Subject: Benchtop soldering robot

We make production aids for small electronics workshops and sell them through dealers. Our customers still solder connectors by hand onto boards that have been through reflow. We want a benchtop soldering robot for this, with a heated iron and fed solder wire. We expect to sell 300 a year.

The tip must cover 300 x 300 mm, counting the way to wherever it is cleaned, and at least 200 mm in height. Pins often stand beside tall parts, so the iron must approach a joint from anywhere within 270 degrees. We promise 500 mm/s level, 300 mm/s up and down and 300 degrees/s in turning, with 8 kg of work and 3 kg of tooling on the vertical motion. The tip should return within 0.02 mm and never press a pad with more than 4 N. Nothing may sink when the power fails.

Customers' fixtures are 196 mm square, held by M4 screws on a 40 mm grid and two 5 mm dowels 180 mm apart. Include one for a 168 x 48 mm board with 24 header pins. Our dealers stock a 200 W iron (600 C, 12 mm neck) and its controller, 116 mm wide and 150 mm deep; please use them. Wire is 0.6 to 1.2 mm, fed at up to 50 mm/s.

The bench allows 950 mm in width, 700 in depth and 950 in height. Two people carry the machine, so 50 kg is the limit. There is 220 V, 50 Hz, 600 W at most, and air at 0.4 to 0.5 MPa in 6 mm tube. Wiring follows IEC 60204-1 and the stop ISO 13850. Dealers must reach the electrics without disturbing any alignment.

It should cost us about 4,000 dollars to build. We have our own machining, sheet-metal and assembly shop, with regular suppliers for castings, mouldings, extrusions, gears, springs, grinding, coating and circuit boards.

The designer's answer:

**What a row of pins asks for**

Joints lie a few millimetres apart, so short moves set the pace. I take 0.1 s to reach full speed: 5 m/s² level and 3 m/s² upright. The work's 8 kg and about 2 kg of table need 10 x 5 = 50 N. The vertical slide, with 3 kg of tooling and about 2 kg of its own, needs 5 x (9.81 + 3) = 64 N. The iron itself needs little force, but it must land softly and come back to the same place.

**Move the board or move the iron**

A jointed arm leaves the bench clearest. With the work area starting 100 mm from its column, the far corner is √(150² + 400²) = 427 mm away. There 0.02 mm is 0.003 degrees, which calls for precise gearing and encoders. The cost aim rules that out.

A table moving both ways under a fixed head would sweep 212 + 300 = 512 mm. With posts outside it, and controller and screen beside them, as on this machine, the width comes to 937 mm, which leaves 13 mm for clearances. The tip cleaner would also have to ride on the table. A travelling bridge needs driving at both feet, or it racks.

I therefore split the motions. The table runs fore and aft, and a fixed bridge carries the iron sideways and up. The posts stand 412 mm apart and the beam's underside is 279 mm above the deck. The tip travels from 183 mm left to 117 mm right of the table's middle. That covers a 196 mm fixture and reaches the cleaner on the left.

**Belts for the level axes, a screw for the hanging one**

At 500 mm/s a 10 mm lead screw turns at 3,000 rpm, where a stepper has little torque left. A 20-tooth, 3 mm pitch pulley moves 60 mm a turn and needs only 500 rpm. Its pitch radius is 9.55 mm, so the 1.26 N m motor gives 1.26 / 0.00955 = 132 N at peak. I estimate 78 N at speed. The table needs 50 N plus friction, and the sideways axis, moving about 9 kg, needs 45 N.

The same belt on the vertical axis would need 49 N x 9.55 mm = 0.47 N m merely to hold 5 kg. A 42 mm motor has 0.45 N m. Through a 10 mm lead ball screw, lifting it slowly takes 49 x 0.01 / (2π x 0.9) = 0.09 N m, and holding it takes less. A ball screw runs back under load, so this motor has a power-off brake of 0.25 N m. At 300 mm/s it turns at 1,800 rpm. I count on 110 N there, which is still to be tested.

Servos would report lost steps, but five of them don't suit the price. Open-loop steppers with home sensors do.

**A tip 300 mm below its rails**

Two size 12 rails, 60 mm apart, guide each belt axis. On the beam, 5 kg hanging 145 mm ahead makes 7.1 N m. That is 7.1 / 0.06 = 118 N on each rail, or about 60 N a block, which is little for this size. Stiffness matters more. At the bottom of its stroke the tip is 303 mm below the beam's middle, so 0.004 mm of give between the rails becomes 0.02 mm at the tip.

For this reason the ram has two ribs, 24 mm deep, on its 10 mm plate. They raise its second moment from 4,500 to about 88,000 mm⁴. Dowels square the beam to the posts, and the posts and table bed to the chassis. One rail of each belt axis lies against a machined shoulder.

**Turning about the tip**

If the iron turned about any other line, every turn would move the tip. I put the tip on the turning axis and lean the iron by 22 degrees. Its clamp slides in an arc centred on the tip, so the lean can be set from 17 to 25 degrees without losing the point.

A 42 mm motor drives the shaft directly. About 0.3 kg at 50 mm has an inertia of 0.00075 kg m², so 300 degrees/s in 0.1 s takes 0.04 N m. The motor is rated at 0.3 N m here. A pin and lug stop the head after 310 degrees, of which 300 are used. This lets plain cable loops replace a slip ring.

Behind the hub the iron rides on a short sprung guide. It lands with 2.4 N and reaches 3.6 N at the end of its 3 mm.

The needle turns with the iron. The feeder stays on the slide, so its motor adds nothing to the turning mass. A 10 mm wheel at 573 degrees/s feeds 50 mm/s, and its 0.095 N m motor pushes with up to 0.095 / 0.005 = 19 N.

**Solder that lands where it shouldn't**

A wet sponge needs refilling and chills the tip. Air is available, so a jet blows the tip clean into a box with a drawer. The table's saddle passes under a fixed cover that keeps splashes off belt and rails. The bed has a gutter beside each rail, with a wall 3 mm above the deck. The fixture is phenolic laminate, which draws little heat from the joints.

**Three hundred a year**

A press tool for the hood at, say, 30,000 dollars would add 100 dollars to each machine in the first year. Laser and press brake need no such tool, so the panels and covers are 1.5 mm steel with straight bends. Posts, beam and table bed are 6063 extrusions: a simple die is cheap, and only rail seats, holes, pockets and ends need machining. Saddle, carriage, ram and most head parts are milled from 6061. The feed wheel is hardened tool steel because wire wears it.

Motors, rails, belts, ball screw, bearings, supplies, PLC and touchscreen are bought.

**Leads that bend and a stop that cuts**

Motor, signal and air lines for the vertical unit and head climb the hollow left post and cross the beam in a chain. They reach the head in free loops with slack for the whole stroke. The iron's lead runs separately from the controller.

The stop button drops a safety relay and a contactor. These cut the motor supply behind its capacitors, the heater's mains, the drivers' enable lines and the brake, so the slide is held.

**Building it, and getting back in**

The table axis is built aside and bolted to dowelled risers. Electrics and posts follow, then saddle, cover and table. The hood's cut-outs are open to the rear, so it slides on from the front under the table. The finished beam, vertical unit and rotary head come last. For service the front panel and hood come off again, and no axis is touched.

**Answer to the email**

- Area 300 x 300 mm: met, with 300 mm of travel on both axes, including the cleaner.
- Height 200 mm: met over the fixture, with 215 mm above the board. Missed over the cleaner: the head would strike from about 185 mm, so the PLC ends the stroke at 170. Is that enough for you there, where nothing is soldered?
- Approach 270 degrees: met, 300.
- Speeds with 8 and 3 kg: the forces suffice on paper; to be tested, the vertical axis first.
- Return within 0.02 mm: to be tested. One full motor step is 60 / 200 = 0.3 mm of belt, so this rests on microstepping, low friction and stiff guides. The guard's door cuts the motors at each change of board, so the axes must then home again, and how well the home sensors repeat counts too.
- Pad force under 4 N: to be tested within the float, missed beyond it. It is 3.6 N by design at the end of the float's 3 mm; a point taught deeper than that would put the vertical drive's force on the pad. A switch on the float must stop the descent before that, from a speed still to be worked out.
- No sinking: met for holding, with a brake of 0.25 N m against 0.09. How far the slide drops before the brake grips is to be tested. The brake acts through the toothed belt, so the need is missed if that belt breaks: nothing then holds the slide. It must sit on the screw itself, where 100 mm of height is left for it; a longer screw end and a seat for the brake over the belt are still to be worked out. The guard doesn't make up for this: its door is open at each change of board, and the slide with its hot iron could then fall on a hand.
- Fixtures and sample board: met. The table has M4 holes on a 40 mm grid and 5 mm dowels 180 mm apart; the 196 mm fixture takes the 168 x 48 mm board and its 24 pins.
- Iron and controller: met, with a 12 mm clamp and a 133 x 160 mm shelf under the 116 x 150 mm controller.
- Wire: met for size, with 1.5 mm at the narrowest bore; 50 mm/s to be tested.
- Size: met without the guard, 837 mm wide, 614 deep to the air regulator and about 850 high. The guard must keep within the 113 mm of width and 86 of depth left.
- Mass 50 kg: to be tested. I estimate 45 without the guard, which must fit into the other 5.
- 600 W: met on the ratings. With a 350 W motor supply, supplies and heater would reach 350 + 50 + 200 = 600 W before any losses. The motor supply is therefore one of 200 W, which makes (200 + 50 + 200) / 0.85 = 529 W at 85% efficiency, the controller included. At full force and speed the three straight axes take 2 x 78 x 0.5 + 110 x 0.3 = 111 W; whether the rest covers the motors' losses is to be tested.
- Air: met, with a regulator for 0.05 to 0.7 MPa and 6 mm connections.
- IEC 60204-1 and ISO 13850: missed in the panel's colours. The red jog keys must become white, grey or black, the yellow reset key blue, and the stop button needs a yellow ground. The rest is to be tested.
- Service access: met for reach; alignment is to be tested. No axis is touched, but the hood's sides brace the chassis at the posts. If refitting it shifts the tip, the chassis needs stiffeners of its own. The cleaner's nozzle also comes off with the hood. On M4 screws in 4.5 mm holes alone it could come back 0.5 + 1.0 x 265 / 450 = 1.1 mm off, fore and aft. Two shoulder screws in the hood's left side, 320 mm apart and with 0.08 mm of play, leave 0.08 + 0.16 x 265 / 320 = 0.2 mm, which is little beside the nozzle's 4 mm bore. Sideways the hood lies against the chassis.
- 4,000 dollars: not costed. Open-loop motors, folded sheet and extrusions serve it, but the parts list must be priced before release.

Three weak spots stay open. Without encoders, a lost step stays unnoticed until the next homing. After each board, before the guard's door is opened, the PLC must check its count at the home sensors and flag the board if steps are missing. This is still to be programmed. Most dowel pairs, such as carriage to vertical plate and ram to rotary housing, are round pins in round holes, and I expect about one joint in ten to need fitting by hand. One hole of each pair must become a slot, as in the table. The third is the worst: the front is open, so a hand can reach the moving table. It needs a clear guard round the working space, within the 5 kg left, with a door switch that cuts the motors; the risk assessment must settle whether the door also needs a lock. The model below doesn't have the guard, the brake on the screw, the float's switch, the dowels' slots or the panel's right colours yet, and all of them hold up its release.

design.py (build123d, millimetres) builds the pieces and their assembly, and ends with product, the parts list, where each made piece names the folder of its shop programs. Its other words: bodies: what moves as one, the first standing still; joins: how the copies of a body hold; joints: a tree, each at 0 in the pose drawn; stops: copies that meet at the end of a range; loops: pins that close a linkage; couples: gears, screws, belts and cables; springs: their two ends; cables: drawn only; order: each copy with the way it comes from, and how far; show: about six seconds of the product at work; carries: the load of its use; yearly: how many are made in a year; spec: the ratings, loads, sizes and flows of such a product; drives: what moves each axis; tools: tool points with their payload; unit: two parts of one bought reducer or screw. Part 1 of 5:

FILE: design.py
"""Benchtop soldering robot: a two-post gantry with X, Z and a turning iron over a Y table."""

import math
from functools import cache
from itertools import product as combinations

from build123d import *


UP, DOWN, LEFT, RIGHT, FRONT, BACK = (0, 0, 1), (0, 0, -1), (-1, 0, 0), (1, 0, 0), (0, -1, 0), (0, 1, 0)
CUT = Mode.SUBTRACT


def pm(half, middle=0):
    """Two places, one each side of a middle."""
    return middle - half, middle + half


def row(first, pitch, count):
    return tuple(first + k * pitch for k in range(count))


def grid(x, y, z):
    """Every point that the given coordinates make; each is one number or several."""
    return list(combinations(*(v if isinstance(v, tuple) else (v,) for v in (x, y, z))))


def polar(radius, degrees):
    """A place in an upright plane, leaning so many degrees to the right of straight up."""
    return radius * math.sin(math.radians(degrees)), radius * math.cos(math.radians(degrees))


def frame(origin, x, z):
    return Location(Plane(origin, x_dir=x, z_dir=z))


# ---------------------------------------------------------------- Sheet and threads
SHEET = 1.5  # all folded pieces; the inside radius is one thickness
RELIEF = 4  # a flange ends this far from the outer corner of a crossing bend
FLANGE, REAR_FLANGE = 18, 30
PITCH = {2.5: 0.45, 3: 0.5, 4: 0.7, 5: 0.8, 6: 1, 8: 1.25}
CLEAR = {2.5: 2.9, 3: 3.4, 4: 4.5, 5: 5.5, 6: 6.6}
SINK = {2.5: 5, 3: 6, 4: 8}  # counterbores for ISO 4762 heads
SUNK = {3: 3.2, 4: 4.4}  # their usual depth
CLINCH_HOLE = {3: 4.2, 4: 5.4}
LEAD_IN = 0.3
PRESS = 0.02  # seats that hold a pin or a ring are finished this much under size
SENSOR_D, SENSOR_PITCH, SENSOR_L, SENSOR_GAP = 8, 1, 30, 0.8  # M8 x 1 proximity switches
BUFFER_D, BUFFER_L = 10, 8
GROMMET_HOLE = 10

# ---------------------------------------------------------------- Base (origin on the floor, under its middle)
BASE_HALF, BASE_FRONT = 250, -280
BASE_BACK = 290
FOOT_H = 15
CHASSIS_T = 10
CHASSIS_TOP = FOOT_H + CHASSIS_T
INNER = BASE_HALF - SHEET
STRIP_TOP, DECK, DECK_FRONT, LIP, SLOPE = 85, 183, -198, 8, 47
UNDER_DECK = DECK - SHEET
PANEL = frame((0, BASE_FRONT, STRIP_TOP), RIGHT, (0, *polar(1, -SLOPE)))  # y runs up the slope
BUTTON_ROW, JOG_X, JOG_PITCH = 62, -152, 39
JOG_KEYS = grid(pm(JOG_PITCH, JOG_X), BUTTON_ROW, 0) + grid(JOG_X, pm(JOG_PITCH, BUTTON_ROW), 0)
TEACH_KEY, START_KEY, RESET_KEY, STOP_KEY = grid((JOG_X, 24, 83, 203), BUTTON_ROW, 0)
FEET = grid(pm(215), -220, FOOT_H) + grid(pm(170), 262, FOOT_H)  # the rear pair stands under the gantry
CHASSIS_SIDE_SCREWS = [(y, FOOT_H + CHASSIS_T / 2) for y in (-190, 0, 190, 260)]  # the hood's sides brace the chassis in front of each post and beside it
FRONT_SIDE_SCREWS = [(BASE_FRONT + 11, 50)] + [tuple((PANEL * Pos(0, s, -11)).position)[1:] for s in (30, 105)]
REAR_SIDE_SCREWS = [(BASE_BACK - 11, z) for z in (50, 155)]
HOOD_GUIDES = [(y, FOOT_H + CHASSIS_T / 2) for y in pm(160)]  # shoulder screws on the cleaner's side bring the hood back to its place; the rear one has a slot. The hood's hole and slot are finished to size after painting
REAR_SCREWS = grid(pm(180) + (0,), BASE_BACK, FOOT_H + CHASSIS_T / 2)
FAN_AT, INLET_AT, REGULATOR_AT = grid((140, -150, 40), BASE_BACK, 100)
FAN_SCREWS = grid(pm(71.5 / 2, FAN_AT[0]), BASE_BACK, pm(71.5 / 2, FAN_AT[2]))  # 80 mm fan
INLET_SCREWS = grid(pm(20, INLET_AT[0]), BASE_BACK, INLET_AT[2])  # IEC 60320 C14 module
REGULATOR_SCREWS = grid(pm(14, REGULATOR_AT[0]), BASE_BACK, REGULATOR_AT[2])

# Places on the chassis and the screw holes of what stands there
MOTOR_SUPPLY_AT, MOTOR_SUPPLY_EARS = Pos(-165, 111, CHASSIS_TOP), grid(0, pm(114), 0)
LOGIC_SUPPLY_AT, LOGIC_SUPPLY_EARS = Pos(160, -50, CHASSIS_TOP) * Rot(0, 0, 180), grid(0, pm(56), 0)
DRIVER_Y = dict(zip(("y", "x", "z", "r", "feed"), row(40, 40, 5)))
DRIVERS_AT, DRIVER_EARS = [Pos(170, y, CHASSIS_TOP) for y in DRIVER_Y.values()], grid(pm(54), 0, 0)
DIN_RAIL_AT, DIN_RAIL_L, DIN_RAIL_HOLES = Pos(-160, -94, CHASSIS_TOP), 170, grid(0, pm(70), 0)
DUCT_X, DUCT_Y = 70, 50
DUCTS_AT, DUCT_HOLES = [Pos(x, DUCT_Y, CHASSIS_TOP) for x in pm(DUCT_X)], grid(0, pm(160), 0)
VALVES_AT, VALVE_EARS = [Pos(x, -190, CHASSIS_TOP) for x in (130, 180)], grid(pm(14), 0, 0)
BOARD_L, BOARD_W, BOARD_T, BOARD_CORNER, STANDOFF_H = 110, 70, 1.6, 2, 8
BOARD_AT, BOARD_HOLES = Pos(-140, -215, CHASSIS_TOP + STANDOFF_H), grid(pm(50), pm(30), 0)
BOARD_PLUGS = {"power": (-38, 25), "gantry": (-17, 25), "x home": (5, 25), "y home": (18, 25), "cleaner valve": (29.5, 25), "iron valve": (39.5, 25),
               "keys": (-27, -25), "plc": (18, -25)}
EARTH_SCREWS = [(x, y, CHASSIS_TOP) for x, y in ((-110, 275), (-234, -130), (100, -225), (-30, 272))]  # for the inlet, the hood and both panels
HOOD_STUD, FRONT_STUD, REAR_STUD = (-INNER, -130, 55), (100, -181, UNDER_DECK - SHEET), (-30, BASE_BACK - SHEET, 70)
EARTH_WASHER_T, TERMINAL_T = 0.5, 1

# ---------------------------------------------------------------- Posts and beam
POST_X, POST_W, POST_FRONT = 223.5, 35, 224
POST_D, POST_WALL, POST_TOP = 60, 4, 580
POST_Y, POST_L = POST_FRONT + POST_D / 2, POST_TOP - CHASSIS_TOP
POST_PORTS = grid(pm(11.5), pm(24), 0)
POST_SLEEVES, SLEEVE_D, SLEEVE_L, SLEEVE_SEAT = POST_PORTS[::3], 8, 8, 4.5  # hollow dowels round two of the foot's bolts
POST_BUSH_D, POST_WAY_D, POST_KEY_D = 12, 24, 10.5
POST_CABLE_IN, POST_CABLE_REAR, POST_CABLE_OUT = (POST_W / 2, 0, 45), (0, POST_D / 2, 420), (POST_W / 2, 0, 539)
POSTS_AT = [Pos(x, POST_Y, CHASSIS_TOP) for x in pm(POST_X)]
BEAM_HALF, BEAM_FRONT, BEAM_BOTTOM, BEAM_H, BEAM_END_T = 245, 180, 462, 125, 14
BEAM_MID, BEAM_TOP = BEAM_BOTTOM + BEAM_H / 2, BEAM_BOTTOM + BEAM_H
BEAM_ROOF, BEAM_FLOOR = 4, 9
SLOT_W, SLOTS_Z = 8, (515, 579)

# ---------------------------------------------------------------- Belt axes X and Y, alike inside
# Origin on the motor's axis, on the floor of the profile; x runs to the idler, z out of the profile.
WEB, SEAT_H, SEAT_IN, SEAT_OUT = 8, 10, 21, 39
RAIL_V, RAIL_W, RAIL_START, RAIL_L = 30, 12, -11, 395  # MGN12 rail: 12 x 8, M3 at 25
DATUM_V, DATUM_H = RAIL_V - RAIL_W / 2, 1.7  # one rail is pushed against this shoulder; the other is set from it by the carriage
RAIL_HOLES = row(RAIL_START + 10, 25, 16)
RAIL_SCREWS = grid(tuple(RAIL_HOLES[k] for k in (0, 2, 4, 6, 9, 11, 13, 15)), pm(RAIL_V), SEAT_H)
DECK_H = SEAT_H + 13  # top of the MGN12C blocks
PLATE_T = 8
SPAN, TRAVEL, CLAMP_FIRST = 360, 300, 30
BELT_PITCH, PULLEY_TEETH, PULLEY_R, BELT_BACK, BELT_TOOTH = 3, 20, 9.15, 1.25, 1.15  # HTD 3M
BELT_LOW, BELT_W = 1.5, 15
DEGREES_PER_MM = 360 / (BELT_PITCH * PULLEY_TEETH)
NEMA23_HOLES = grid(pm(47.14 / 2), pm(47.14 / 2), -WEB)  # NEMA 23: pilot 38.1
STOP_T, STOP_TOP, BUFFER_H, PULL_H = 12, 33.5, 28, 14
STOP_AT, STOP_SCREWS = -20, grid(0, pm(32), 0)
YOKE_HALF, YOKE_SUNK, YOKE_BACK, YOKE_LOCK = 11, 3, 22, 17
IDLER_W, IDLER_FLANGE, IDLER_LIP, IDLER_BORE, SHIM_T = 17, 11, 0.8, 9.5, 0.5
IDLER_SEAT, IDLER_BEARING_W = 10.99 / 2, 5  # 685 bearings, seats N7
AXLE_D, IDLER_SPACER_L = 4.99, IDLER_W - 2 * IDLER_BEARING_W  # the axle is 5 g6: tight in the yoke, it slides through both inner rings and the spacer between them
CLAMP_HALF, CLAMP_LINE = 13.5, 2
BELT_SQUEEZE, GROOVE_W = 0.3, 1.6  # the jaw squeezes the belt's back, and each groove a tooth that is 1.8 wide
CLAMP_BACK = PULLEY_R + BELT_BACK - BELT_SQUEEZE
CLAMP_SCREWS, JAW_SCREWS = grid(pm(4), CLAMP_LINE, DECK_H), grid(pm(9.5), CLAMP_BACK, 20)
JAW_T = 3


def block_holes(blocks):
    """MGN12C: M3 on 15 x 20."""
    return [p for u in blocks for v in pm(RAIL_V) for p in grid(pm(7.5, u), pm(10, v), DECK_H + PLATE_T)]


# Y axis
Y_MOTOR, Y_FLOOR = -138.5, 161.5
Y_AXIS = frame((0, Y_MOTOR, Y_FLOOR), BACK, UP)
Y_BLOCKS, Y_REAR_STOP, Y_SENSOR = (-16, 30), 392, 39
RISER_T, RISER_H, RISERS_U = 12, Y_FLOOR - WEB - CHASSIS_TOP, (90, 290)
RISERS_Y, RISER_TOP_SCREWS, RISER_FOOT_SCREWS = tuple(Y_MOTOR + u for u in RISERS_U), pm(15.5), pm(25)
RISER_DOWEL_SEAT = 6  # a dowel in each end of each riser squares the bed to the posts
GUTTER_FLOOR, GUTTER_WALL, LEDGE_OUT, LEDGE_T = (5, 8), (45, 47), 55, 2  # the bed closes the deck's opening from below
LEDGE_TOP, GUTTER_TOP, DECK_OPENING = UNDER_DECK - 0.3 - Y_FLOOR, DECK + 3 - Y_FLOOR, GUTTER_WALL[1] + 0.5
Y_COVER_HALF, Y_COVER_TOP, Y_COVER_SCREWS, Y_COVER_SCREW_H = 50, 203 - Y_FLOOR, pm(25), 27
COVER_RIB_W, COVER_RIB_T, COVER_RIB_ENDS = 25, 6, (-8, 380)
Y_OPEN = (STOP_AT - STOP_T / 2, Y_REAR_STOP + STOP_T / 2)
SADDLE_AT = Y_AXIS * Pos(CLAMP_FIRST, 0, 0)
SADDLE_ENDS, CHEEK_IN, CHEEK_OUT = (-36, 48), 52, 62
SADDLE_SOLE, SADDLE_REBATE = GUTTER_WALL[0] - 1, GUTTER_TOP + 1
CHEEK_V = (CHEEK_IN + CHEEK_OUT) / 2
SADDLE_SCREWS_U, SADDLE_DOWEL_U = (-26, 38), 6

# Table and fixture (origin in the middle of the underside of each)
TABLE_Y, TABLE_Z, TABLE_HALF_W, TABLE_HALF_D, TABLE_T = -80, 208, 106, 98, 6
TABLE_AT = Pos(0, TABLE_Y, TABLE_Z)
TABLE_SHIFT = Y_MOTOR + CLAMP_FIRST - TABLE_Y
TABLE_SCREWS = grid(pm(CHEEK_V), tuple(u + TABLE_SHIFT for u in SADDLE_SCREWS_U), TABLE_T)
TABLE_DOWELS = grid(pm(CHEEK_V), SADDLE_DOWEL_U + TABLE_SHIFT, TABLE_T)
TABLE_HOLE, TABLE_SLOT = (p[:2] for p in TABLE_DOWELS)  # the left dowel places the table; the right one squares it, in a slot that points at the left
TABLE_SLOT_L, TABLE_SLOT_W = 7, 5.04  # for an ISO 2338 pin 5 m6
TABLE_GRID = row(-80, 40, 5)  # M4 at 40
FIXTURE_AT = TABLE_AT * Pos(0, 0, TABLE_T)
FIXTURE_HALF, FIXTURE_T, FIXTURE_NOTCH, LID_T = 98, 15, 14, 6
FIXTURE_DOWELS = grid(pm(90), 60, 0)
HEADER_Y, HEADER_H, HEADER_POST, POST_HOLE_D = 8, 2.5, 6, 1.5  # 2.54 mm pin headers hang under the board
NEST_FLOOR = FIXTURE_T - HEADER_H
FIXTURE_SCREWS = grid(pm(40), -40, NEST_FLOOR) + grid(pm(80), 80, FIXTURE_T - LID_T)
WORK_Y, WORK_HALF, WORK_D, WORK_T = -38, 84, 48, 1.6
WORK_HOLES = grid(pm(78), 0, 0) + [(78, -16, 0)]  # the third lets the board on one way only
WORK_AT = FIXTURE_AT * Pos(0, WORK_Y, FIXTURE_T)
WORK_PINS = [(x, WORK_Y + y, FIXTURE_T) for x, y, _ in WORK_HOLES]
WORK_JOINTS = [x + k for x in row(-60, 24, 6) for k in row(-3.81, 2.54, 4)]
FINGER_PIN = (-18, -86, FIXTURE_T)
HINGE_X, HINGE_Y, HINGE_L, LEAF_W, LEAF_T, KNUCKLE_R = 61, 10, 36, 13, 2, 2.1
LID_AT = FIXTURE_AT * Pos(0, HINGE_Y, FIXTURE_T + WORK_T / 2)  # origin on the hinge pin
LEAF_TOP, LEAF_SCREW_Y, LID_GAP = -0.1, 8, 2.5
LEAF_SCREWS_X = tuple(x + k for x in pm(HINGE_X) for k in pm(11))
MAGNET_D, MAGNET_H, MAGNETS_X, MAGNET_Y = 8, 3, (-3, 33), -72  # two pairs hold the shut lid with about 8 N across the board's thickness
FIXTURE_MAGNETS, LID_MAGNETS = grid(MAGNETS_X, MAGNET_Y, FIXTURE_T), grid(MAGNETS_X, HINGE_Y - MAGNET_Y, -WORK_T / 2)

# X axis
X_MOTOR = 177
X_FLOOR = POST_FRONT - WEB
X_AXIS = frame((X_MOTOR, X_FLOOR, BEAM_MID), LEFT, FRONT)
BEAM_ENDS = pm(BEAM_HALF - BEAM_END_T, X_MOTOR)
COVER_H = X_FLOOR - BEAM_FRONT - SHEET
X_BLOCKS, X_SENSOR, X_RANGE = (-16, 32), 321, (-21, TRAVEL - 21)
HEAD_X = -162
X_CLAMP = CLAMP_FIRST + X_RANGE[1]
CARRIAGE_AT = X_AXIS * Pos(X_CLAMP, 0, 0)
CARRIAGE_ENDS, CARRIAGE_MID, RIB_T = (-36, 70), X_MOTOR - HEAD_X - X_CLAMP, 6.5
BEAM_BOLTS_V = pm(RAIL_V)
BEAM_END_SCREWS = [(-50, -WEB / 2), (50, -WEB / 2), (BEAM_H / 2 - BEAM_FLOOR / 2, 18)]
HOUSING_FRONT_SCREWS = [(-50, 27), (20, 27)]
STRIP_SCREWS_Z, APRON_SCREW_Z, APRON_SCREWS_X = (532, 560), 490, pm(66) + pm(198)
COVER_SCREW_X = BEAM_HALF - BEAM_END_T / 2
APRON_FOOT_Z = BEAM_BOTTOM + BEAM_FLOOR / 2

# Cable chain on the beam
LINK_P, LINK_H, LINK_W, LINK_BEND, LINKS, LYING_LINKS = 30, 20, 30, 40, 15, 5
CHAIN_Y, CHAIN_START, CHAIN_R, CHAIN_TAKE_OFF = 205, -140, 47.5, 42
CHAIN_LOW = BEAM_TOP + LINK_H / 2
CHAIN_END_SCREWS, CHAIN_END_T = (17, 28), 2.5

# Shelf, temperature controller and screen
SHELF_T, SHELF_LEFT, SHELF_FRONT, SHELF_BACK = 6, -378, 124, 284
SHELF_AT = Pos(-COVER_SCREW_X, BEAM_FRONT, BEAM_BOTTOM)
SHELF_SCREWS_Y = (10, 32)
STATION_W, STATION_D, STATION_H = 116, 150, 88
STATION_AT, STATION_SCREWS = Pos(-310, 205, BEAM_BOTTOM), grid(pm(45), pm(60), 0)
HOUSING_W, HOUSING_H, HOUSING_D = 214, 179, 70
HOUSING_END_T = 3
HOUSING_AT = frame((BEAM_HALF + HOUSING_W / 2, BEAM_FRONT, BEAM_TOP - HOUSING_H / 2), RIGHT, BACK)  # y runs down
HOUSING_SCREWS_X, HOUSING_SCREW_Z, HOUSING_GROMMET = pm(80), HOUSING_D - 11, (-50, 52)
SCREEN_X, SCREEN_BODY = -2, (190, 136, 30)
SCREEN_CLIPS = grid(pm(60, SCREEN_X), pm(60), SCREEN_BODY[2])

# Tip cleaner (origin in the middle of its underside)
CLEANER_W, CLEANER_D, CLEANER_H, CLEANER_FRONT_H = 55, 158, 107, 87
CLEANER_AT = Pos(-190, 21, DECK)
CLEANER_STUDS = grid(0, pm(55), 0)
TRAY_W, TRAY_D, TRAY_H, TRAY_GAP = CLEANER_W - 2 * SHEET - 1, CLEANER_D - SHEET, 28, 0.5
TRAY_AT = CLEANER_AT * Pos(0, (TRAY_D - CLEANER_D) / 2, SHEET)
KNOB_D, KNOB_L, TRAY_KNOB = 12, 12, (0, -TRAY_D / 2, 18)
STAND_X, STAND_Y, STAND_D, STAND_Z, STAND_L = -26, -CLEANER_D / 2 - 5.5, 5, 54, 99
STAND_FOOT_Z, STAND_FOOT_SCREWS = 69, grid(5.5, 5.5, pm(4))
NOZZLE_X, NOZZLE_Z, NOZZLE_D, NOZZLE_RUN, NOZZLE_BEND, NOZZLE_R, NOZZLE_TAIL = 21, 127, 6, 107, 40, 18, 30
NOZZLE_BACK, NOZZLE_SWING, CLEAN_X, CLEAN_Z = 22, 7, -18, -170  # so swung, the jet meets the tip at these axis positions
UNION_D, UNION_L, UNION_GRIP = 12, 32, 15
AIR_GROMMET = (-227, -15, DECK)

# ---------------------------------------------------------------- Z unit (origin at the foot of the Z plate's face)
Z_FACE, Z_FOOT, Z_PLATE_T, Z_PLATE_H, Z_TRAVEL = 168, 486, 10, 326, 225  # the stroke ends 9.6 below the board's face
Z_AT = Pos(HEAD_X, Z_FACE, Z_FOOT)
Z_PLATE_HALF, COVER_HALF, NECK_HALF = 36, 30, 28
COVER_LOW, COVER_HIGH, COVER_FRONT, NECK_FRONT = 126, 264, -55.5, -53.5
Z_PLATE_SCREWS = grid(pm(28), 0, tuple(z - Z_FOOT for z in SLOTS_Z))
Z_PLATE_DOWELS = grid(0, 0, tuple(z - Z_FOOT for z in SLOTS_Z))
Z_RAIL_X, Z_RAIL_START, Z_RAIL_L = 15.5, 1, 300  # MGN9 rail: 9 x 6.5, M3 at 20
MGN9_H, MGN9_THREAD = 10, 3  # MGN9C block: M3 on 15 x 10
Z_RAIL_SCREWS = grid(pm(Z_RAIL_X), 0, row(Z_RAIL_START + 10, 40, 8))
Z_BLOCKS, LUG_Z, LUG_D, STOP_SLEEVE_D, Z_SENSOR = (242, 285), 272, 5, 9, 295
Z_BUFFERS = grid(0, 0, (LUG_Z - Z_TRAVEL - (LUG_D + STOP_SLEEVE_D) / 2, LUG_Z + (LUG_D + STOP_SLEEVE_D) / 2))
COVER_SCREWS_Z, NECK_SCREWS_Z = (160, 245), (275, 296)
RAM_BACK, RAM_FRONT, RAM_HALF, RAM_LOW, RAM_TOP, RAM_SUNK = -MGN9_H, -20, 27, 85, 299, 4.8
RAM_RIB_T, RAM_RIB_FRONT, RAM_RIB_TOP = 8, -44, 250  # a rib stands over each rail, and the ball screw runs between them
RAM_SCREWS = [p for x in pm(Z_RAIL_X) for z in Z_BLOCKS for p in grid(pm(7.5, x), RAM_FRONT, pm(5, z))]
SCREW_Y, SCREW_D, SCREW_LEAD, SCREW_FOOT = -36, 12, 10, 14
NUT_SEAT, NUT_D, NUT_L, NUT_FLANGE_D, NUT_FLANGE_W, NUT_FLANGE_T = 286, 24, 42, 40, 30, 10  # flanged 1210 nut, DIN 69051 form B
NUT_AT = Z_AT * Pos(0, SCREW_Y, NUT_SEAT)
NUT_SCREWS = grid(*(pm(v) for v in polar(32 / 2, 60)), 0)
NUT_BLOCK_Y, NUT_BLOCK_H, NUT_BLOCK_SUNK = (-NUT_FLANGE_W / 2, RAM_FRONT - SCREW_Y), 34, 9
NUT_BLOCK_SCREWS = grid(pm(17.5), NUT_BLOCK_Y[0], (-28, -18))
REAR_COVER_LOW, REAR_COVER_BACK = 144, 86
TIE_HOLES = grid(Z_PLATE_HALF, REAR_COVER_BACK - 12, pm(9, 180))
CHAIN_SEAT = CHAIN_LOW + 2 * CHAIN_R - LINK_H / 2 - Z_FOOT
CHAIN_BRACKET_SCREWS = grid((3, 23), Z_PLATE_T, CHAIN_SEAT - 17)
Z_BOX_AT, Z_BOX_EARS = Pos(-23, Z_PLATE_T, 205), grid(-1, 0, pm(28))

# Head of the Z unit (origin on the ball screw's axis, level with the top of the Z plate)
TOP_AT = Z_AT * Pos(0, SCREW_Y, Z_PLATE_H)
THRUST_H, THRUST_BORE, THRUST_BEARING_W = 24, 22, 7  # two 608 bearings
THRUST_SHIM_T = 0.5  # between the outer rings, chosen at assembly so that they fill the seat
THRUST_DEPTH = 2 * THRUST_BEARING_W + THRUST_SHIM_T
THRUST_SCREWS = grid(pm(19), -SCREW_Y, (-18, -6))
TOP_T, TOP_HALF, TOP_FRONT, TOP_BACK, CAP_H = 8, 28.5, -19.5, 116, 26.5
TOP_SCREWS = grid(pm(20), (-9, 15), 0)
Z_SPAN, Z_PULLEY_R, Z_PULLEY_Z = 90, 9.3, 7.6  # 2GT, 30 teeth
NEMA17_HOLES = pm(15.5)  # NEMA 17: M3 on a 31 square, pilot 22
CAP_SCREWS_Y, CAP_GROMMETS, CLIP_SCREW = (32, Z_SPAN), grid((-17, 18), TOP_FRONT - SHEET, 15), (-9, TOP_FRONT - SHEET, TOP_T / 2)

# Solder reel (origin on its axis, on top of the bracket)
REEL_Y = 125  # room for reels up to 70 across
REEL_AT = Z_AT * Pos(26, REEL_Y, 260)
REEL_D, REEL_H, REEL_BORE, REEL_COLLAR = 55, 48, 13, 3
SPINDLE_D, SPINDLE_L, SPINDLE_COLLAR_D, SPINDLE_THREAD = REEL_BORE - 0.3, REEL_COLLAR + REEL_H - 2, 30, 12
REEL_WALL = REAR_COVER_BACK - REEL_Y
REEL_BRACKET_SCREWS = grid((-44, -8), REEL_WALL, -18)
WIRE_SENSOR_AT, WIRE_SENSOR_EARS = Pos(-42, -12, 0), grid(0, pm(9), 0)

# ---------------------------------------------------------------- R axis (origin on the axis, under the housing)
R_Y = 61
R_AT = Pos(HEAD_X, R_Y, Z_FOOT + RAM_LOW)
R_HALF, R_H, R_BACK, R_SLOT_Z, R_TIE_X = 22, 36, Z_FACE + RAM_RIB_FRONT - R_Y, 23, -18
R_SCREWS, R_DOWELS, R_SCREW_SUNK = grid(pm(Z_RAIL_X), R_BACK, pm(10, R_H / 2)), grid(pm(Z_RAIL_X), R_BACK, R_H / 2), 8
R_RANGE, R_HOME = (-30, 280), -25  # from stop to stop; the iron works from the home flag to 275 and never passes under the feeder
R_SHAFT_D, R_BORE, R_BEARING_W, R_SPACER_L, R_SEAT = 12, 21, 5, 15, 1  # 6801 bearings, 20 apart
R_FOOT = R_SEAT - 2 * R_BEARING_W - R_SPACER_L
R_WAVE_D, R_WAVE_T, R_WAVE_FITTED, R_WAVE_SHOWN = (17.6, 20.6), 0.25, 1, 0.2  # the spring washer is drawn this much into the ring that it presses
R_RECESS_D, R_RECESS, R_LIP_D, R_LIP_TOP = 26, R_SEAT + R_WAVE_FITTED, 17.5, 3.8
MOTOR_SHAFT_L, COUPLING_L, COUPLING_Z, R_SLOT_FLOOR, R_MOTOR_SUNK = 24, 20, 4, 9, 5  # NEMA 17: shaft 5 x 24
R_SENSOR_Z, COUPLING_SET_Z = COUPLING_Z + 4, COUPLING_Z + COUPLING_L - 4
R_END_D, R_STUB_D, R_COLLAR_D, R_CHAMFER, R_STEP, R_STUB_TOP = R_SHAFT_D - 0.02, 5.98, 14.8, 0.5, COUPLING_Z - LEAD_IN, R_H - MOTOR_SHAFT_L - 1
R_SHAFT_FLAT, R_FLAT_L, R_THREAD, R_WASHER_T = R_SHAFT_D / 2 - 0.7, 8, 10, 1.2
R_SPACER_BORE, R_SPACER_D, R_SPACER_NECK = R_SHAFT_D + 0.2, R_BORE - 0.6, 2
FLAG_SEAT, FLAG_HEAD = R_STUB_D / 2 + 6, 1.65  # the head of the coupling's lower screw is the R axis's home flag
HEAD_PLATE_T, NOSE_D, NOSE_LOW = 6, 28, R_FOOT - 1.5
HEAD_PLATE_SCREWS = grid(pm(17.5), pm(7), 0)
HEAD_BOX_AT, HEAD_BOX_SCREWS = Pos(0, 37, R_H), grid(pm(9), 0, 0)
HUB_TOP, HUB_LOW, HUB_X, HUB_FRONT, HUB_BACK, HUB_SET_Z = -29, -45, (-16, 10), -18, 14, -34
R_SHAFT_LOW = HUB_LOW + 0.5
R_PIN_D, R_PIN_L, R_PIN_R, R_DEAD = 3, 8, 12, 360 + R_RANGE[0] - R_RANGE[1]  # a pin on the hub meets a lug behind the nose
R_PIN = (*polar(R_PIN_R, R_RANGE[0] - R_DEAD / 2), HUB_TOP)
R_LUG_HALF, R_PIN_SUNK = polar(R_PIN_R, R_DEAD / 2)[0] - R_PIN_D / 2, R_PIN_L - (NOSE_LOW - HUB_TOP - 0.5)
CLIP_BORE, GUIDE_BORE, CLIP_T, CLIP_REACH = 8, 10, 1.5, 10  # a P-clip grips a 5 mm lead and a 4 mm tube; in the wider one on the head plate both can turn
PLATE_CLIP, HUB_CLIP = (4.5, -R_HALF, -HEAD_PLATE_T / 2), (HUB_X[0], 6, HUB_LOW + 4)

# Float: the iron rides on a short upright guide behind the hub, and lands with 2.4 N; after 3 mm it presses with 3.6 N
FLOAT_TRAVEL, FLOAT_WORK = 3, 1
FLOAT_X, FLOAT_RAIL_TOP, FLOAT_RAIL_L, FLOAT_RAIL_END, FLOAT_BLOCK_Z = sum(HUB_X) / 2, -34, 35, 7.5, -52.5
FLOAT_RAIL_SCREWS = grid(FLOAT_X, HUB_BACK, row(FLOAT_RAIL_TOP - FLOAT_RAIL_END, -20, 2))
TAIL_HALF, TAIL_T, TAIL_LOW = 7, 6, FLOAT_RAIL_TOP - FLOAT_RAIL_L
SHOULDER_L, ARC_FACE, ARC_T, ARC_SUNK = 6.4, HUB_BACK + MGN9_H, 7, 3.8
ARC_TOP, ARC_BACK, ARC_Y = HUB_TOP - SHOULDER_L, ARC_FACE + ARC_T, ARC_FACE + ARC_T / 2
ROOF_LOW = ARC_TOP + FLOAT_TRAVEL
ARC_SCREWS, FLOAT_SCREW_X = grid(pm(7.5, FLOAT_X), ARC_BACK, pm(5, FLOAT_BLOCK_Z)), FLOAT_X + 7.5
FLOAT_WIRE, FLOAT_SPRING_SEAT = 0.4, 1

# Iron and needle (origin at the tip)
TIP_DROP, LEAN = 125, 22
TIP_AT = R_AT * Pos(0, 0, -TIP_DROP)
IRON_AT = TIP_AT * Rot(0, LEAN, 0)
IRON_NECK, GRIP_AT, GRIP_H, GRIP_HALF, GRIP_SCREW = 12, 71, 10, 12, 8.75
ARC_R, ARC_SLOT = math.hypot(GRIP_AT, GRIP_SCREW), (10, 32)  # the lean is set from 17 to 25 degrees
ROD_D, ROD_Y, ROD_KNEE, ROD_UPPER, ROD_LOWER, ROD_BEND_R = 5, -11, (-19, 47), 50, 23, 10
NEEDLE_LEAN, NEEDLE_GAP = 42, 6
AIM_AT = TIP_AT * Pos(0, 0, FLOAT_WORK)  # the needle points at where the tip stands on a joint
NEEDLE_AT = AIM_AT * Rot(0, -NEEDLE_LEAN, 0)
NEEDLE_GRIP = sum(a * b for a, b in zip(ROD_KNEE, polar(1, -NEEDLE_LEAN)))
HOLDER_D, HOLDER_PLAY, HOLDER_AT, HOLDER_L, HOLDER_NOSE = 7, 0.04, 28, 30, (2, 4)
NEEDLE_D, NEEDLE_SEAT, NEEDLE_SET_Z = 2.1, 2.2, 6  # 14 gauge needle
TUBE_D, TUBE_THREAD = 4, 7  # the PTFE tubes are screwed into M4 threads, which take the wire's thrust

# Wire feeder (origin on the feed wheel's axis, in the face of the body)
FEED_ON_R = Pos(38, -42, 41)
FEED_AT = R_AT * FEED_ON_R
FEED_HALF, FEED_LOW, FEED_TOP, FEED_WALL, FEED_STEP = 15, -FEED_ON_R.position.Z, 16, 6, -9
WHEEL_D, WHEEL_L, WHEEL_BORE, WHEEL_SET_Z, ROLLER_D, WIRE_Y = 10, 13, 5, 3, 10, -5
ROLLER_X, WIRE_X, WHEEL_Y = -(WHEEL_D + ROLLER_D) / 2, -WHEEL_D / 2 - 0.45, -WHEEL_L - 1.5
LEVER_FRONT, LEVER_BACK, LEVER_HALF, PIVOT_Z, SPRING_Z = -15.2, -9.2, 4.5, -14, -25
LEVER_Y, ABUTMENT_X, SPRING_FITTED, LEVER_OPEN = (LEVER_FRONT + LEVER_BACK) / 2, 5, 15, 6
SPRING_D, SPRING_WIRE = 4, 0.6
FLOAT_SPRING_LOW = ROOF_LOW + FLOAT_SPRING_SEAT - SPRING_FITTED  # both springs have the same outside sizes
NEMA11_HOLES = [(11.5, -1, 11.5), (-11.5, -1, 11.5), (11.5, -1, -11.5)]  # NEMA 11: M2.5 on a 23 square, pilot 22
FEED_SCREWS = grid((-11.5, 9), 1.5, FEED_LOW)


# ================================================================ Features
def at(points, way, out=0):
    """Places on a face that looks toward way, each lifted off it by out."""
    way = Vector(way)
    return [Location(Plane(Vector(p) + way * out, x_dir=RIGHT if abs(way.X) < 1e-6 else BACK, z_dir=way)) for p in points]


def moved(place, points):
    return [tuple((place * Pos(p)).position) for p in points]


def block(x, y, z, mode=Mode.ADD):
    """A box between pairs of coordinates."""
    with Locations((min(x), min(y), min(z))):
        Box(*(abs(b - a) for a, b in (x, y, z)), align=Align.MIN, mode=mode)


def boss(points, way, d, length):
    with Locations(*at(points, way, length / 2)):
        Cylinder(d / 2, length)


def drill(points, way, d, depth):
    with Locations(*at(points, way, -depth / 2)):
        Cylinder(d / 2, depth, mode=CUT)


def cone(points, way, d, below=0, angle=90):
    """A countersink or a drill's point, d across where it starts."""
    depth = d / 2 / math.tan(math.radians(angle / 2))
    with Locations(*at(points, way, -below - depth / 2)):
        Cone(0, d / 2, depth, mode=CUT)


def tap(points, way, size, depth):
    """A blind thread, with the tap drill's hole running on beyond it."""
    core, deeper = round(size - PITCH[size], 2), depth + 2 * PITCH[size]
    drill(points, way, size, depth)
    drill(points, way, core, deeper)
    cone(points, way, core, deeper, 140)


def ream(points, way, d, depth):
    drill(points, way, d, depth)
    cone(points, way, d + 2 * LEAD_IN)


def counterbore(points, way, size, depth, sunk=None):
    drill(points, way, CLEAR[size], depth)
    drill(points, way, SINK[size], sunk or SUNK[size])


def prism(sketch, axis, ends, mode=Mode.ADD):
    """Extrudes a sketch along X, Y or Z; the sketch is drawn in the other two coordinates."""
    plane, way = {"X": (Plane.YZ, RIGHT), "Y": (Plane.XZ, BACK), "Z": (Plane.XY, UP)}[axis]
    extrude(Pos(Vector(way) * ends[0]) * (plane * sketch), amount=ends[1] - ends[0], dir=way, mode=mode)


def outline(*corners):
    """A polygon; a third number rounds that corner."""
    with BuildSketch() as sketch:
        Polygon(*(c[:2] for c in corners), align=None)
        for c in corners:
            if len(c) == 3:
                fillet(sketch.vertices().sort_by_distance(c[:2])[0], c[2])
    return sketch.sketch


def rounded(a, b, radius):
    """A rectangle between pairs of coordinates, with round corners."""
    return outline((a[0], b[0], radius), (a[1], b[0], radius), (a[1], b[1], radius), (a[0], b[1], radius))


def slots(middles, length, width, angle=0):
    with BuildSketch() as sketch:
        with Locations(*middles):
            SlotOverall(length, width, rotation=angle)
    return sketch.sketch


def folded(*points):
    """The section of a sheet whose outer face runs through the points and turns right at each."""
    outer = [Vector(p) for p in points]
    rights = [(b - a).normalized().rotate(Axis.Z, -90) for a, b in zip(outer, outer[1:])]
    inner = [p + (a + b) * (SHEET / (1 + a.dot(b))) for p, a, b in zip(outer, rights[:1] + rights, rights + rights[-1:])]
    faces = [[(p.X, p.Y, r)[:3 if 0 < k < len(side) - 1 else 2] for k, p in enumerate(side)]
             for side, r in ((inner, SHEET), (outer[::-1], 2 * SHEET))]
    return outline(*faces[0], *faces[1])


def tray(w, d, h):
    """A floor on z = 0 with four walls folded up, which meet at the corners."""
    x, y = w / 2, d / 2
    prism(folded((x, h), (x, 0), (-x, 0), (-x, h)), "Y", pm(y - RELIEF))
    prism(folded((y, h), (y, 0), (-y, 0), (-y, h)), "X", pm(x - RELIEF))
    for k in pm(1):
        block((k * x, k * (x - SHEET)), pm(y), (RELIEF, h))
        block(pm(x - SHEET - 0.2), (k * y, k * (y - SHEET)), (RELIEF, h))


def turned(*profile):
    """Revolves (radius, z) corners about Z."""
    revolve(Plane.XZ * outline(*profile), Axis.Z)


# ================================================================ Base
def make_chassis():
    front, back = BASE_FRONT + SHEET, BASE_BACK - SHEET
    notch = [(INNER - 5, front), (INNER - 5, front + 14), (INNER, front + 22)]  # room for the front panel's flanges
    with BuildPart() as part:
        prism(outline(*notch, (INNER, back), (-INNER, back), *((-x, y) for x, y in notch[::-1])), "Z", (FOOT_H, CHASSIS_TOP))
        drill(FEET, DOWN, 8, CHASSIS_T)
        drill([p for post in POSTS_AT for p in moved(post, POST_PORTS)], UP, CLEAR[6], CHASSIS_T)
        ream([p for post in POSTS_AT for p in moved(post, POST_SLEEVES)], UP, SLEEVE_D - PRESS, SLEEVE_SEAT)
        drill(grid(RISER_FOOT_SCREWS, RISERS_Y, CHASSIS_TOP), UP, CLEAR[6], CHASSIS_T)
        ream(grid(0, RISERS_Y, CHASSIS_TOP), UP, 5, CHASSIS_T)
        drill([p for points, _ in CHASSIS_SCREWS for p in points], UP, 4, CHASSIS_T)
        drill([(x, y, CHASSIS_TOP) for x, y, _ in moved(BOARD_AT, BOARD_HOLES)], UP, 3, CHASSIS_T)
        for k in pm(1):
            tap([(k * INNER, y, z) for y, z in CHASSIS_SIDE_SCREWS], (k, 0, 0), 4, 8)
        tap([(x, back, z) for x, _, z in REAR_SCREWS], BACK, 4, 8)
        seat = SHOULDER_L - SHEET + 0.3  # deeper than the shoulder, so that the head clamps the hood
        ream([(-INNER, y, z) for y, z in HOOD_GUIDES], LEFT, 4, seat)
        tap([(seat - INNER, y, z) for y, z in HOOD_GUIDES], LEFT, 3, 6)
    return part.part


# The M4 screws in the chassis, with the thickness of the foot that each holds
CHASSIS_SCREWS = [
    (moved(MOTOR_SUPPLY_AT, MOTOR_SUPPLY_EARS) + moved(LOGIC_SUPPLY_AT, LOGIC_SUPPLY_EARS), 1.5),
    ([p for place in DRIVERS_AT for p in moved(place, DRIVER_EARS)], 2),
    ([p for place in VALVES_AT for p in moved(place, VALVE_EARS)], 2),
    ([p for place in DUCTS_AT for p in moved(place, DUCT_HOLES)], 1.5),
    (moved(DIN_RAIL_AT, DIN_RAIL_HOLES), 1),
    (EARTH_SCREWS, TERMINAL_T + EARTH_WASHER_T),
]


def on_slope(y):
    return y, STRIP_TOP + (y - BASE_FRONT) * math.tan(math.radians(SLOPE))


def make_hood():
    """Deck and both sides in one, with the lip folded down in front. Its cut-outs are open to the rear, so it slides off forward under the table."""
    edge = DECK_FRONT + RELIEF
    with BuildPart() as part:
        prism(folded((-BASE_HALF, FOOT_H), (-BASE_HALF, DECK), (BASE_HALF, DECK), (BASE_HALF, FOOT_H)), "Y", (BASE_FRONT, BASE_BACK))
        prism(outline(on_slope(BASE_FRONT), on_slope(edge), (edge, DECK), (BASE_FRONT, DECK)), "X", pm(BASE_HALF), CUT)
        prism(folded((DECK_FRONT, DECK - LIP), (DECK_FRONT, DECK), (edge, DECK)), "X", pm(BASE_HALF - RELIEF))
        deck = (UNDER_DECK, DECK)
        prism(rounded(pm(DECK_OPENING), (Y_MOTOR + Y_OPEN[0] - 1, BASE_BACK + 2), 2), "Z", deck, CUT)
        for x in pm(POST_X):
            block(pm(POST_W / 2 + 0.5, x), (POST_FRONT - 0.5, BASE_BACK), deck, CUT)
        drill(moved(CLEANER_AT, CLEANER_STUDS), UP, CLEAR[4], SHEET)
        drill([AIR_GROMMET], UP, GROMMET_HOLE, SHEET)
        drill([HOOD_STUD], RIGHT, 4, SHEET)
        drill([(-BASE_HALF, *HOOD_GUIDES[0])], LEFT, 4, SHEET)
        prism(slots(HOOD_GUIDES[1:], 5, 4), "X", (-BASE_HALF, -INNER), CUT)
        screws = CHASSIS_SIDE_SCREWS + FRONT_SIDE_SCREWS + REAR_SIDE_SCREWS
        drill([(BASE_HALF, y, z) for y, z in screws], RIGHT, CLEAR[4], 2 * BASE_HALF)
        prism(slots([(y, 95) for y in row(-110, 10, 10)], 60, 4, 90), "X", pm(BASE_HALF), CUT)  # air outlets
    return part.part


def make_front_panel():
    top = BASE_FRONT + (UNDER_DECK - STRIP_TOP) / math.tan(math.radians(SLOPE))
    with BuildPart() as part:
        prism(folded((BASE_FRONT, FOOT_H), (BASE_FRONT, STRIP_TOP), (top, UNDER_DECK), (top + 15, UNDER_DECK)), "X", pm(INNER - RELIEF))
        # Side flanges on the strip and on the slope, parted by a mitre
        prism(folded((INNER, BASE_FRONT + FLANGE), (INNER, BASE_FRONT), (-INNER, BASE_FRONT), (-INNER, BASE_FRONT + FLANGE)), "Z", (FOOT_H, STRIP_TOP - 2.5))
        section = Plane.XZ * folded((-INNER, -FLANGE), (-INNER, 0), (INNER, 0), (INNER, -FLANGE))
        extrude(PANEL * Pos(0, 2.5, 0) * section, amount=121, dir=Plane(PANEL).y_dir)
        with Locations(*(Pos(x, BASE_FRONT, STRIP_TOP) * Rot(SLOPE / 2 - 45, 0, 0) for x in pm(INNER))):
            Box(2 * SHEET + 1, 2 * FLANGE, 2, align=(Align.CENTER, Align.MIN, Align.CENTER), mode=CUT)
        normal = tuple(Plane(PANEL).z_dir)
        drill(moved(PANEL, JOG_KEYS + [TEACH_KEY]), normal, 16.2, SHEET)
        drill(moved(PANEL, [START_KEY, RESET_KEY, STOP_KEY]), normal, 22.3, SHEET)
        drill([(INNER, y, z) for y, z in FRONT_SIDE_SCREWS], RIGHT, CLINCH_HOLE[4], 2 * INNER)
        drill([FRONT_STUD], DOWN, 4, SHEET)
    return part.part


def make_rear_panel():
    """Carries the mains inlet, the air regulator and the fan, which blows inward; its top flange closes the deck behind the Y bed"""
    wall, top = (BASE_BACK - SHEET, BASE_BACK), UNDER_DECK - RELIEF
    with BuildPart() as part:
        block(pm(INNER - RELIEF), wall, (FOOT_H, top))
        prism(folded((-INNER, BASE_BACK - FLANGE), (-INNER, BASE_BACK), (INNER, BASE_BACK), (INNER, BASE_BACK - FLANGE)), "Z", (CHASSIS_TOP + 2, top))
        prism(folded((BASE_BACK - REAR_FLANGE, UNDER_DECK), (BASE_BACK, UNDER_DECK), (BASE_BACK, top)), "X", pm(200))
        drill([(INNER, y, z) for y, z in REAR_SIDE_SCREWS], RIGHT, CLINCH_HOLE[4], 2 * INNER)
        drill(REAR_SCREWS + FAN_SCREWS + REGULATOR_SCREWS, BACK, CLEAR[4], SHEET)
        drill([REGULATOR_AT], BACK, 14, SHEET)
        drill([REAR_STUD], FRONT, 4, SHEET)
        drill(INLET_SCREWS, BACK, CLINCH_HOLE[3], SHEET)
        prism(rounded(pm(14, INLET_AT[0]), pm(24, INLET_AT[2]), 2), "Y", wall, CUT)
        for z in row(-32, 8, 9):
            prism(slots([(FAN_AT[0], FAN_AT[2] + z)], round(2 * math.sqrt(38**2 - z**2)), 5), "Y", wall, CUT)
    return part.part


def make_interface_board():
    """Gathers buttons and sensors for the PLC, and switches the brake and both valves"""
    with BuildPart() as part:
        prism(rounded(pm(BOARD_L / 2), pm(BOARD_W / 2), BOARD_CORNER), "Z", (0, BOARD_T))
        drill(BOARD_HOLES, DOWN, 3.2, BOARD_T)
    return part.part


# ================================================================ Gantry
def post_section():
    with BuildSketch() as void:
        Rectangle(POST_W - 2 * POST_WALL, POST_D - 2 * POST_WALL)
        with Locations(*POST_PORTS):
            Circle(6, mode=CUT)
        fillet(void.vertices(), 0.5)
    with BuildSketch() as section:
        RectangleRounded(POST_W, POST_D, 1.5)
        add(void.sketch, mode=CUT)
        with Locations(*POST_PORTS):
            Circle(2.5, mode=CUT)
    return section.sketch


def make_post():
    """The beam's bolts go in through the rear wall and clamp the front wall."""
    level = BEAM_MID - CHASSIS_TOP
    bolts = tuple(level + v for v in BEAM_BOLTS_V)
    with BuildPart() as part:
        prism(post_section(), "Z", (0, POST_L))
        drill(POST_PORTS, DOWN, 6, 18)
        ream(POST_SLEEVES, DOWN, SLEEVE_D, SLEEVE_SEAT)
        drill(moved(Pos(0, 0, POST_L), POST_PORTS), UP, 6, 12)
        drill(grid(0, POST_D / 2, bolts), BACK, POST_KEY_D, POST_WALL + 1)
        drill(grid(0, -POST_D / 2, bolts), FRONT, CLEAR[6], POST_WALL)
        ream([(0, -POST_D / 2, level)], FRONT, 5, POST_WALL)
        drill([POST_CABLE_IN, POST_CABLE_OUT], RIGHT, POST_WAY_D, POST_W)
        drill([POST_CABLE_REAR], BACK, POST_BUSH_D, POST_D / 2)
    return part.part


def make_post_cap():
    """Closes the post"""
    with BuildPart() as part:
        prism(rounded(pm(POST_W / 2), (1 - POST_D / 2, POST_D / 2), 1.5), "Z", (0, SHEET))
        drill(POST_PORTS[::3], DOWN, CLEAR[6], SHEET)
    return part.part


def seats(stock):
    """The two rail seats on the floor of a profile, from +y to -y; the first has the datum shoulder."""
    height, datum = SEAT_H + stock, DATUM_V + stock
    return [(SEAT_OUT, height), (datum, height), (datum, SEAT_H + DATUM_H), (SEAT_IN, SEAT_H + DATUM_H), (SEAT_IN, 0, 1), (-SEAT_IN, 0, 1), (-SEAT_IN, height), (-SEAT_OUT, height)]


def y_bed_section(stock=0):
    """Beside each seat a gutter, whose wall stands above the deck as a lip; the deck lies over the ledge outside it"""
    (under, floor), (inside, outside), ledge = GUTTER_FLOOR, GUTTER_WALL, LEDGE_TOP - LEDGE_T
    side = [(SEAT_OUT, -WEB), (SEAT_OUT, under, 1), (outside, under, 1), (outside, ledge, 1), (LEDGE_OUT, ledge), (LEDGE_OUT, LEDGE_TOP), (outside, LEDGE_TOP),
            (outside, GUTTER_TOP), (inside, GUTTER_TOP), (inside, floor, 1), (SEAT_OUT, floor, 1)]
    return outline(*side, *seats(stock), *((-c[0], *c[1:]) for c in side[::-1]))


def beam_section(stock=0):
    roof, floor = BEAM_ROOF - BEAM_H / 2, BEAM_H / 2 - BEAM_FLOOR
    return outline((-BEAM_H / 2, -WEB), (BEAM_H / 2, -WEB), (BEAM_H / 2, COVER_H), (floor, COVER_H), (floor, 0, 2), (SEAT_OUT, 0, 1),
                   *seats(stock), (-SEAT_OUT, 0, 1), (roof, 0, 2), (roof, COVER_H + SHEET), (-BEAM_H / 2, COVER_H + SHEET))


def belt_axis(stops, sensor):
    """What both profiles have for rails, motor, idler, stops and home sensor"""
    tap(RAIL_SCREWS, UP, 3, 7.5)
    drill([(0, 0, -WEB)], DOWN, 26, WEB)
    drill([(0, 0, -WEB)], DOWN, 38.2, 2)
    tap(NEMA23_HOLES, DOWN, 4, 8.5)
    prism(rounded((SPAN - 13, SPAN + YOKE_BACK + 5), pm(YOKE_HALF + 0.1), 3), "Z", (-YOKE_SUNK, 0), CUT)
    prism(slots([(SPAN + YOKE_LOCK, 0)], 9, CLEAR[4]), "Z", (-WEB, 0), CUT)
    drill([p for u in stops for p in moved(Pos(u, 0, -WEB), STOP_SCREWS)], DOWN, CLEAR[4], WEB + SEAT_H)
    drill([(sensor, CLAMP_LINE, 0)], UP, SENSOR_D, WEB)

def make_beam():
    posts = pm(POST_X, X_MOTOR)
    with BuildPart() as part:
        prism(beam_section(), "X", BEAM_ENDS)
        belt_axis([STOP_AT], X_SENSOR)
        tap(grid(posts, BEAM_BOLTS_V, -WEB), DOWN, 6, 14)
        ream(grid(posts, 0, -WEB), DOWN, 5 - PRESS, WEB)
        tap(grid(tuple(X_MOTOR - x for x in APRON_SCREWS_X), BEAM_MID - APRON_FOOT_Z, COVER_H), UP, 3, 6)
        drill(grid(tuple(X_MOTOR - CHAIN_START + k for k in CHAIN_END_SCREWS), -BEAM_H / 2, X_FLOOR - CHAIN_Y), FRONT, 3, BEAM_ROOF)
        for end, way in zip(BEAM_ENDS, (LEFT, RIGHT)):
            tap([(end, v, h) for v, h in BEAM_END_SCREWS], way, 4, 13)
    return part.part


def make_beam_end():
    """Closes the beam and carries the covers; the left one also takes buffer, belt screw and shelf, the right one the screen."""
    with BuildPart() as part:
        block(pm(BEAM_END_T / 2), pm(BEAM_H / 2), (-WEB, COVER_H))
        drill([(BEAM_END_T / 2, v, h) for v, h in BEAM_END_SCREWS + [(0, PULL_H)]], RIGHT, CLEAR[4], BEAM_END_T)
        drill([(BEAM_END_T / 2, v, h) for v, h in HOUSING_FRONT_SCREWS + [(0, BUFFER_H)]], RIGHT, 4, BEAM_END_T)
        tap(grid(0, tuple(BEAM_MID - z for z in (*STRIP_SCREWS_Z, APRON_SCREW_Z)), COVER_H), UP, 3, 6)
        tap(grid(0, BEAM_H / 2, tuple(X_FLOOR - BEAM_FRONT - y for y in SHELF_SCREWS_Y)), BACK, 5, 11.5)
    return part.part


def make_cover_strip():
    """Lies between the two slots; y is the height above the beam's middle."""
    with BuildPart() as part:
        prism(rounded(pm(BEAM_HALF), (SLOTS_Z[0] + SLOT_W / 2 - BEAM_MID, SLOTS_Z[1] - SLOT_W / 2 - BEAM_MID), 1), "Z", (0, SHEET))
        drill(STRIP_HOLES, UP, CLEAR[3], SHEET)
    return part.part


def make_apron():
    """The beam's face below the lower slot."""
    with BuildPart() as part:
        prism(rounded(pm(BEAM_HALF), (-BEAM_H / 2, SLOTS_Z[0] - SLOT_W / 2 - BEAM_MID), 1), "Z", (0, SHEET))
        drill(APRON_HOLES, UP, CLEAR[3], SHEET)
    return part.part


BEAM_FACE = frame((0, BEAM_FRONT + SHEET, BEAM_MID), RIGHT, FRONT)
STRIP_HOLES = grid(pm(COVER_SCREW_X), tuple(z - BEAM_MID for z in STRIP_SCREWS_Z), SHEET)
APRON_HOLES = grid(pm(COVER_SCREW_X), APRON_SCREW_Z - BEAM_MID, SHEET) + grid(APRON_SCREWS_X, APRON_FOOT_Z - BEAM_MID, SHEET)
RIBS_V, RIB_TOP = tuple(BEAM_MID - z for z in SLOTS_Z), X_FLOOR - Z_FACE - Z_PLATE_T
CARRIAGE_DOWELS = grid(CARRIAGE_MID, RIBS_V, RIB_TOP)


def make_x_carriage():
    """Runs behind the covers; its two ribs reach through the slots to the Z plate."""
    top = DECK_H + PLATE_T
    with BuildPart() as part:
        prism(rounded(CARRIAGE_ENDS, (RIBS_V[1] - RIB_T / 2, 45), 3), "Z", (DECK_H, top))
        for v in RIBS_V:
            block(pm(Z_PLATE_HALF, CARRIAGE_MID), pm(RIB_T / 2, v), (top, RIB_TOP))
        counterbore(block_holes(X_BLOCKS) + moved(Pos(0, 0, PLATE_T), CLAMP_SCREWS), UP, 3, PLATE_T)
        drill([(CARRIAGE_MID + x, BEAM_MID - Z_FOOT - z, RIB_TOP) for x, _, z in Z_PLATE_SCREWS], UP, 4, RIB_TOP - DECK_H)
        ream(CARRIAGE_DOWELS, UP, 4 - PRESS, RIB_TOP - DECK_H)
    return part.part


def make_shelf():
    """Carries the temperature controller; its tail lies under the beam."""
    on_shelf = SHELF_AT.inverse()
    (left, front, _), (edge, back, _) = moved(on_shelf, [(SHELF_LEFT, SHELF_FRONT, 0), (-BEAM_HALF, SHELF_BACK, 0)])
    tail, post = 14, POST_FRONT - BEAM_FRONT - 1
    with BuildPart() as part:
        prism(outline((left, front, 3), (edge, front, 3), (edge, 0, 4), (tail, 0, 3), (tail, post, 3), (edge, post, 4), (edge, back, 3), (left, back, 3)), "Z", (-SHELF_T, 0))
        drill(grid(0, SHELF_SCREWS_Y, 0), UP, CLEAR[5], SHELF_T)
        drill(moved(on_shelf * STATION_AT, STATION_SCREWS), UP, CLEAR[4], SHELF_T)
    return part.part
